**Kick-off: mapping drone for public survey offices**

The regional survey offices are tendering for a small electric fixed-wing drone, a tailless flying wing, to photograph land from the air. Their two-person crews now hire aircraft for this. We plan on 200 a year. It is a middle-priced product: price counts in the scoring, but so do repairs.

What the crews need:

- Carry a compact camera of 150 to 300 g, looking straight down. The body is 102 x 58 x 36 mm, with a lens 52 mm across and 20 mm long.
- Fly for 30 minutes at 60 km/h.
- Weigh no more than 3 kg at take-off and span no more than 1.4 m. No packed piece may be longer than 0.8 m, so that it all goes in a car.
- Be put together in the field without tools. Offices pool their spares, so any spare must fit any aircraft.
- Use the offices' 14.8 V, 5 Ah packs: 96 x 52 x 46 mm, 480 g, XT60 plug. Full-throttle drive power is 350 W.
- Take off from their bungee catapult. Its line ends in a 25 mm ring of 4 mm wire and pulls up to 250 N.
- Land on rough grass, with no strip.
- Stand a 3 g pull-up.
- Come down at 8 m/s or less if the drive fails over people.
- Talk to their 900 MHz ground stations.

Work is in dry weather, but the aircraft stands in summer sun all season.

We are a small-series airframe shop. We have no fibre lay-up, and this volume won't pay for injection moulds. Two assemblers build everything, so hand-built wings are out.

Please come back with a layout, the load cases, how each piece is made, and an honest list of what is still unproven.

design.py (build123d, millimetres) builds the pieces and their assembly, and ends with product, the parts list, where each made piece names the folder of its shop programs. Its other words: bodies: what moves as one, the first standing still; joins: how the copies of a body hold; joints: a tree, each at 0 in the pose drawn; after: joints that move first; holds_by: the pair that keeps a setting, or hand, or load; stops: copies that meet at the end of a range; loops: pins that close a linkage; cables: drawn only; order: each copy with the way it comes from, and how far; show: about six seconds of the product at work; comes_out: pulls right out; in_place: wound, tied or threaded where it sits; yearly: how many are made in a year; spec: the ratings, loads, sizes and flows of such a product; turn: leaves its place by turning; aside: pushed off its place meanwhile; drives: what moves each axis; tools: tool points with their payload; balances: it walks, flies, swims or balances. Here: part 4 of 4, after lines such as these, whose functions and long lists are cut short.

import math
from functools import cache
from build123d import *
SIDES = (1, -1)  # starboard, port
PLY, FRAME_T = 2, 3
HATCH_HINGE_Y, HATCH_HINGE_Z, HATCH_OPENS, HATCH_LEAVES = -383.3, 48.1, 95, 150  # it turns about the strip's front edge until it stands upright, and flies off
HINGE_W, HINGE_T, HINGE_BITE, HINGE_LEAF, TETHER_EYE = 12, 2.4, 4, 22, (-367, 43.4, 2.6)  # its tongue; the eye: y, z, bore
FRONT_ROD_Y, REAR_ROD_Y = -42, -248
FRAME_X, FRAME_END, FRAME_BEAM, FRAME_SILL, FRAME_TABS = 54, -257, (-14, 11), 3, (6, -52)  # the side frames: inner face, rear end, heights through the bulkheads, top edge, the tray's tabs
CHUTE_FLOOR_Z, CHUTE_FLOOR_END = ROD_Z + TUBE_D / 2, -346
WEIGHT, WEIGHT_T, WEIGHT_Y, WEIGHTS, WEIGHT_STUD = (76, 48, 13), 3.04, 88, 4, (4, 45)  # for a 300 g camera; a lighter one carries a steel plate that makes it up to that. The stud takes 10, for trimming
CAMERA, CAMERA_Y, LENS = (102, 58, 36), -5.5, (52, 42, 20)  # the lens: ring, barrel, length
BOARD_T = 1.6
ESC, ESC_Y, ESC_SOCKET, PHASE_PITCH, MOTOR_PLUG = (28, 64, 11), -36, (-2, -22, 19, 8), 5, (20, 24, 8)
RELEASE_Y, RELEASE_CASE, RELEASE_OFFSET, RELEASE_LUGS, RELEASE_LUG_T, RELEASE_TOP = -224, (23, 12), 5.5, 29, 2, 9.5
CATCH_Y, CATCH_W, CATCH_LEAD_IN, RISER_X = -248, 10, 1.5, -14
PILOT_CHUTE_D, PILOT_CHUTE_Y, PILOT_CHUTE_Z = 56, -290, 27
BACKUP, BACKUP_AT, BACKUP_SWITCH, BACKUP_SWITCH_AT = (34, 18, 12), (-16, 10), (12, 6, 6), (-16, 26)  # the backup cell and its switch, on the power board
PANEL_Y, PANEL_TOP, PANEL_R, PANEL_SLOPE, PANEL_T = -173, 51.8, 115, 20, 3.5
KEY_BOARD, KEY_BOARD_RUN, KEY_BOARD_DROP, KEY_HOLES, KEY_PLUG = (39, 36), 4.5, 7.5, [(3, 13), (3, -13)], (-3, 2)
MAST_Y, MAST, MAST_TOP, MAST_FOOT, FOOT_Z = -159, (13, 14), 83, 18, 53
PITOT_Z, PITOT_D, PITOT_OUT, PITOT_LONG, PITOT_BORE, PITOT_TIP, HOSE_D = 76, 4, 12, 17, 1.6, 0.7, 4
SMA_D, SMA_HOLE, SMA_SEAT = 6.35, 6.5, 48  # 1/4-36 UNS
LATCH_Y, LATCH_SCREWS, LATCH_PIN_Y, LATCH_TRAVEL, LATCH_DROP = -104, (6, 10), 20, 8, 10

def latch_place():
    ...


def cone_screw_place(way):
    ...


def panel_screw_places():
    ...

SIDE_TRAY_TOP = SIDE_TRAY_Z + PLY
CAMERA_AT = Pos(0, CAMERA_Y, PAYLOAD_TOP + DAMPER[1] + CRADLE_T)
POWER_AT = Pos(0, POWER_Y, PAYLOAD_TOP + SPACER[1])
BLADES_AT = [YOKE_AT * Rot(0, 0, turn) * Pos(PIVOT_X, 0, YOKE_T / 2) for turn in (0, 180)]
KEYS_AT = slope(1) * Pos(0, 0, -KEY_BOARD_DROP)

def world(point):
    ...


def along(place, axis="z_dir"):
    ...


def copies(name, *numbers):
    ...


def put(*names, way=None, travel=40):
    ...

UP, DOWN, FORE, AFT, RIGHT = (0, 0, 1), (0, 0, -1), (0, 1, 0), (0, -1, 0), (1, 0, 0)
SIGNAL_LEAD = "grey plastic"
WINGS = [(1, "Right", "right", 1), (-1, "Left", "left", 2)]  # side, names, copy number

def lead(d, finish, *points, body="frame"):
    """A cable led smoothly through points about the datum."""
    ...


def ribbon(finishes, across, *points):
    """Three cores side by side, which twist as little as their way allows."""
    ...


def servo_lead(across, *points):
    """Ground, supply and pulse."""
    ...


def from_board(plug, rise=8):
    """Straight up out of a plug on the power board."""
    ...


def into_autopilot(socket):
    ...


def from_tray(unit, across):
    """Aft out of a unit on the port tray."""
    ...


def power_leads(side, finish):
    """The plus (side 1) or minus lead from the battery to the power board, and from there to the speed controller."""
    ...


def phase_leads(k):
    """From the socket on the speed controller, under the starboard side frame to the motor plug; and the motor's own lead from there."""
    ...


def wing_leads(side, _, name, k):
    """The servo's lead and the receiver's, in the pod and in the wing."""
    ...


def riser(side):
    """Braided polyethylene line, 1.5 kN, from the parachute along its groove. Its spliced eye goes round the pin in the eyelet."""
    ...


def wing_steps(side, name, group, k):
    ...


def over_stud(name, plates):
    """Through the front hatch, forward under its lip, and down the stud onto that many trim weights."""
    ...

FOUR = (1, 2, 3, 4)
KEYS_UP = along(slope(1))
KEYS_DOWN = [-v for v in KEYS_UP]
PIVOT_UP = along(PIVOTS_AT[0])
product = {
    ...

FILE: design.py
    "drives": [
        # Full throttle turns the propeller at 8450 rpm with 0.32 N m and 23 A; a fresh 16.8 V pack would turn it at 9450 rpm with 0.40 N m and 28 A, but the autopilot caps the draw at 350 W
        {"joint": "propeller", "by": ["Motor stator-1", "Motor rotor-1"], "rated": 0.33, "peak": 0.46, "speed": 50700, "brake": False},
        *[{"joint": f"{name} servo", "by": [f"Servo-{k}", f"Servo shaft-{k}"], "rated": 0.2, "peak": 0.41, "speed": 400, "brake": False} for _, _, name, k in WINGS],
        {"joint": "release", "by": ["Release servo-1", "Release shaft-1"], "rated": 0.08, "peak": 0.18, "speed": 500, "brake": False},
    ],
    "tools": [{"on": "Camera cradle-1", "at": world(CAMERA_AT), "payload_kg": 0.3}],
    "balances": True,
    # Battery rail: 4S pack, 14.8 V, 24 A (33 A peak), by XT60 plugs and 12 AWG through the power board's 50 A of fuses and its shunt to the 45 A speed controller; three 14 AWG phases through the motor plug.
    # Both 5 V rails are taken from the battery ahead of the motor's fuses, so the aircraft still glides and lands when these open.
    # Servo rail: a 5 A step-down converter behind a 3 A fuse, for the two elevon servos (1.5 A each when stalled), each through its own 2 A resettable fuse and its root connector.
    # Avionics rail: a 3 A converter behind a 2 A fuse, for the autopilot (0.6 A) and, through a 1 A resettable fuse, the release servo (0.6 A); diodes back up each from the servo rail.
    # When the pack is dead or unplugged, the backup cell feeds the avionics converter through its own switch, 2 A fuse and diode; a diode in the pack's feed keeps it from feeding anything else.
    # The autopilot feeds the satellite and control receivers (through the root connectors), radio, airspeed sensor and keypad at 5 V, reads pack volts and amps, triggers the camera,
    # and sends throttle and servo pulses back through the power board. The Start button arms and disarms all of these pulses; the battery plug and the backup cell's switch together isolate everything.
    # Each lead ends in a keyed plug, drawn only as its socket; the keypad's ribbon has six cores and is drawn with three
    "cables": [
        *power_leads(1, "red silicone"), *power_leads(-1, "black silicone"), *[cable for k in (-1, 0, 1) for cable in phase_leads(k)],
        *[cable for wing in WINGS for cable in wing_leads(*wing)],
        *servo_lead(RIGHT, *from_board("throttle", 7), (38, -99, -12), (52, -88, -10), (62, -78, -10.5), (64, -71, -11), (64, ESC_Y - ESC[1] / 2, -11)),
        *servo_lead(RIGHT, *from_board("release"), (-25, -105, -4), (-40, -105, -2), (-46, -115, -2), (-45.5, -127, -3), (-32, -165, -12), (-12, -200, -21), (-8, -214, -20), (-5, RELEASE_Y, -10), (-5, RELEASE_Y, -6.5)),
        lead(2.4, SIGNAL_LEAD, *from_board("supply", 6), (-35, -94, -3), *into_autopilot("supply")),
        lead(2.4, SIGNAL_LEAD, *from_board("signals", 6), (-17, -94, -3), *into_autopilot("signals")),
        lead(2, SIGNAL_LEAD, *from_tray("radio", 10), (-59.5, -60, -12), (-52, -70, -11), (-30, -80, 5), (-12, -96, 15), *into_autopilot("radio")),
        lead(2, SIGNAL_LEAD, *from_tray("airspeed", 6), (-60, -86, -12), (-46, -86, -9), (-12, -80, 8), (8, -96, 15), *into_autopilot("airspeed")),
        *ribbon([SIGNAL_LEAD] * 3, RIGHT, *[(KEYS_AT * Pos(*KEY_PLUG, -BOARD_T - z)).position for z in (0, 4)], (36, -160, 13), (45, -138, 4), (45.5, -127, 4), (47, -108, 4), (39, -99, 4), *into_autopilot("keypad")),
        lead(2, SIGNAL_LEAD, (14, CAMERA_Y - CAMERA[1] / 2, -8), (14, -44, -8), (12, -85, 2), *into_autopilot("camera")),  # camera trigger
        *[lead(1.2, finish, *[(POWER_AT * Pos(BACKUP_AT[0] + BACKUP[0] / 2 + out, BACKUP_AT[1] + y, BOARD_T + z)).position for out, z in ((0, 8), (1, 8), (5.5, 6.5), (8, 2), (8, 0))])
          for y, finish in ((1, "red silicone"), (-1, "black silicone"))],  # from the backup cell to the power board
        lead(1.8, "brown plastic", *from_tray("radio", -9), (-82.5, -61, -5), (-83, -85, 1), (-74, -127, 8), (-66, -146, 15), (-52, -158, 20), (-9, -172, 27), (0, PANEL_Y, 36), (0, PANEL_Y, SMA_SEAT - 8)),  # antenna coax
        lead(HOSE_D - 0.1, "clear silicone", (0, MAST_Y, PITOT_Z - 6), (0, MAST_Y, 47), (0, MAST_Y, 44), (-12, -156, 26), (-36, -150, 21), (-55, -143, 16), (-66, -133, 6), (-68, -122, 4), (-70, -102, 9), (-72, -84, 11), (-73, -72.5, 2),
             (-73, -70, -6.5), (-73, -70, -7.5)),  # pitot hose
        *[riser(side) for side in SIDES],
        lead(1.2, "black cord", (RISER_X, -252, 20), (RISER_X, -249, 15), (RISER_X, REAR_ROD_Y, CHUTE_FLOOR_Z + PLY), (RISER_X, REAR_ROD_Y, CHUTE_FLOOR_Z)),  # third riser, to the rear tube, so that the aircraft hangs level
        # The pilot chute's bridle, which is tied to the canopy; both are drawn packed, and stay in their bay
        lead(1.2, "black cord", (0, PILOT_CHUTE_Y - PILOT_CHUTE_D / 2, 45), (0, -326, 45.5), (0, -333, 44)),
        # The hatch's tether, 300 long, is tied to the pilot chute's crown, so the hatch trails behind the canopy and its lines; it is drawn without its slack
        {"d": 1.2, "finish": "black cord", "through": [["frame", world((10, PILOT_CHUTE_Y - PILOT_CHUTE_D / 2 + 2, 45.5)), list(AFT)],
                                                       ["parachute hatch", world((HINGE_W / 2, *TETHER_EYE[:2])), [-1, 0, 0]]]},
    ],
    "order": [
        {"group": "floor", "steps": [
            put("Parachute floor-1"), put(*copies("Release nut", 1, 2), way=DOWN), put("Release servo-1", "Release shaft-1", way=UP), put(*copies("Release screw", 1, 2), way=UP),
            put("Servo arm-3", way=UP), put("Arm screw-3", way=UP), put("Motor plug-1", way=DOWN)]},
        {"group": "motor", "steps": [
            put("Motor stator-1", "Motor rotor-1", "Motor base bearing-1", *copies("Motor bell bearing", 1, 2)), put("Motor plate-1", way=FORE), put(*copies("Motor screw", *FOUR), way=FORE)]},
        {"group": "firewall", "steps": [
            put("Firewall-1"), put(*copies("Plate nut", *FOUR), way=FORE), put("Upper cone lug-1", "Lower cone lug-1", way=AFT),
            *[put(f"Cone insert-{k}", way=along(cone_screw_place(way))) for way, _, _, k in WINGS]]},
        {"group": "tray", "steps": [
            put("Payload tray-1"), put("Launch hook-1", way=DOWN), put("Weight stud-1", way=DOWN, travel=50), put(*copies("Spacer", *FOUR), way=UP), put(*copies("Spacer screw", *FOUR), way=DOWN),
            put("Battery stop-1", "Battery pad-1", *copies("Damper", *FOUR), way=UP), {"put": ["Battery strap-1"], "in_place": "threaded"}]},  # the strap lies open until the battery is in
        {"group": "frame", "steps": [
            put("Rear bulkhead-1"), put(*copies("Longeron", 1, 2), way=AFT, travel=100), put("Front bulkhead-1", way=FORE), put(*copies("Side frame", 1, 2), way=FORE, travel=150),
            put("@floor", way=AFT, travel=220), put("@firewall", way=AFT), put(*copies("Riser block", 1, 2), "Autopilot pad-1", way=FORE, travel=20), put("@tray", way=DOWN, travel=80)]},
        *[{"group": f"{name} eyelet", "steps": [put(f"Riser eyelet-{k}"), put(f"Riser pin-{2 * k - 1}", way=RIGHT, travel=15)]} for _, _, name, k in WINGS],
        *[{"group": f"{name} flank", "steps": [
            put(f"Flank rib-{k}"), put(f"Connector block-{k}", way=(-side, 0, 0)), put(f"Pod connector-{k}", way=(-side, 0, 0)), put(*copies("Connector screw", 2 * k - 1, 2 * k), way=(-side, 0, 0))]}
          for side, _, name, k in WINGS],
        {"group": "belly", "steps": [put("Belly-1"), put("Avionics tray-1", "Controller tray-1", way=UP)]},
        {"group": "power board", "steps": [put("Power board-1"), put("Battery plug-1", "Backup switch-1", way=UP)]},
        {"group": "keypad board", "steps": [put("Keypad board-1"), put("Start button-1", way=KEYS_UP)]},
        {"group": "keypad", "steps": [
            put("Keypad panel-1"), put("Keypad film-1", way=UP), put("Green light pipe-1", "Blue light pipe-1", "Red light pipe-1", way=KEYS_UP), put("Pitot tube-1", way=FORE),
            put("@keypad board", way=KEYS_DOWN), put(*copies("Keypad board screw", 1, 2), way=KEYS_DOWN), put("Antenna socket-1", way=DOWN), put("Antenna nut-1", way=UP)]},
        {"group": "front hatch", "steps": [
            put("Front hatch-1"), put("Hatch tongue-1", way=DOWN), put("Latch-1", "Latch bolt-1", way=[-v for v in along(latch_place())]), put(*copies("Latch screw", *FOUR), way=along(latch_place()))]},
        {"group": "rear hatch", "steps": [put("Rear hatch-1"), put("Hatch catch-1", "Hatch hinge-1", way=DOWN)]},
        {"group": "propeller", "steps": [
            put("Yoke-1"), *[put(f"Blade-{k + 1}", way=along(place, "x_dir")) for k, place in enumerate(BLADES_AT)], put(*copies("Pivot screw", 1, 2), way=PIVOT_UP)]},
        {"group": "adapter", "steps": [put("Adapter-1"), put("Drive dowel-1", way=FORE)]},
        put("Pod-1"),
        put(*copies("Panel anchor", 1, 2), *copies("Wing lock", 1, 2), way=DOWN, travel=90),
        *[put(f"Panel insert-{k + 1}", way=along(place)) for k, place in enumerate(panel_screw_places())],
        put("@frame", way=DOWN, travel=120),
        put("Front socket tube-1", "Rear socket tube-1", way=RIGHT, travel=250),
        *[step for side, _, name, k in WINGS for step in (put(f"@{name} eyelet", way=UP), {"put": [f"Riser pin-{2 * k}"], "path": [[-side * 15, 0, 0], [0, 0, -60]]})],
        *[put(f"@{name} flank", way=(side, 0, 0)) for side, _, name, _ in WINGS],
        # The harness is laid in the open pod, from the root connectors, release servo and motor plug to the front hatch, before the belly closes it
        put("@belly", way=DOWN, travel=80), put("Lens window-1", way=DOWN),
        put("@motor", way=AFT), put(*copies("Plate screw", *FOUR), way=AFT, travel=70),
        put("@adapter", way=AFT), put(*copies("Adapter screw", *FOUR), way=AFT),
        put("Tail cone-1", way=AFT, travel=100), *[put(f"Cone screw-{k}", way=along(cone_screw_place(way))) for way, _, _, k in WINGS],
        put("@propeller", way=AFT), put("Propeller washer-1", way=AFT), put("Propeller nut-1", way=AFT),
        put("@keypad", way=UP), *[put(f"Panel screw-{k + 1}", way=along(place)) for k, place in enumerate(panel_screw_places())], put("Antenna-1", way=UP),
        # All of these go in, and come out, through the front hatch
        *[{"put": [unit], "path": [[0, -back, 0], [0, 0, FRAME_SILL + 1 - SIDE_TRAY_TOP], [inboard, 0, 0], [0, 0, 60]][not back:]}
          for unit, back, inboard in (("Speed controller-1", 50, -27), ("Radio-1", 48, 27), ("Airspeed sensor-1", 0, 27))],
        put("Autopilot-1", way=UP, travel=110), put("@power board", way=UP, travel=80), put(*copies("Power board screw", *FOUR), way=UP, travel=80),
        put("Backup cell-1", way=UP, travel=80),
        put("Camera cradle-1", way=UP, travel=110), put("Camera-1", way=UP, travel=110), {"put": ["Camera strap-1"], "in_place": "wound"},
        *[over_stud(f"Trim weight-{k + 1}", k) for k in range(WEIGHTS)], over_stud("Weight nut-1", WEIGHTS), put("Battery-1", way=UP, travel=110),
        put("Parachute-1", way=UP, travel=60), put("Pilot chute-1", way=UP),
        {"put": ["@rear hatch"], "path": [[0, -7.4, 0.2], [0, 0, 60]]},  # slid forward over the foam, so that the catch goes under the release arm
        put("Hinge strip-1", way=UP),  # glued over the tongue; from then on the hatch goes in tongue first, with the release arm turned aside
        {"put": ["@front hatch"], "path": [[0, -3.8, 3.2], [0, 0, 60]], "aside": {"Latch bolt-1": [LATCH_TRAVEL * v for v in along(latch_place(), "y_dir")]}},  # tongue first, bolt drawn back
        *[step for wing in WINGS for step in wing_steps(*wing)],
    ],
    "show": [
        {"move": {"right servo": -32, "left servo": -32}, "seconds": 0.6},
        {"move": {"right servo": 26, "left servo": 26}, "seconds": 0.7},
        {"move": {"right servo": -30, "left servo": 25, "propeller": 720}, "seconds": 1.2, "steady": True},
        {"move": {"right servo": 25, "left servo": -30, "propeller": 1440}, "seconds": 1.2, "steady": True},
        {"move": {"right servo": 0, "left servo": 0, "propeller": 1800}, "seconds": 0.8},
        {"move": {"right blade": 88, "left blade": 88, "release": 90}, "seconds": 0.8},
        {"move": {"parachute hatch.turn": HATCH_OPENS}, "seconds": 0.5},
        {"move": {"parachute hatch.slide": HATCH_LEAVES}, "seconds": 0.5},
    ],
    "spec": {"grams": 2250, "size": [1230, None, None], "volts": 14.8, "watts": 350},
}
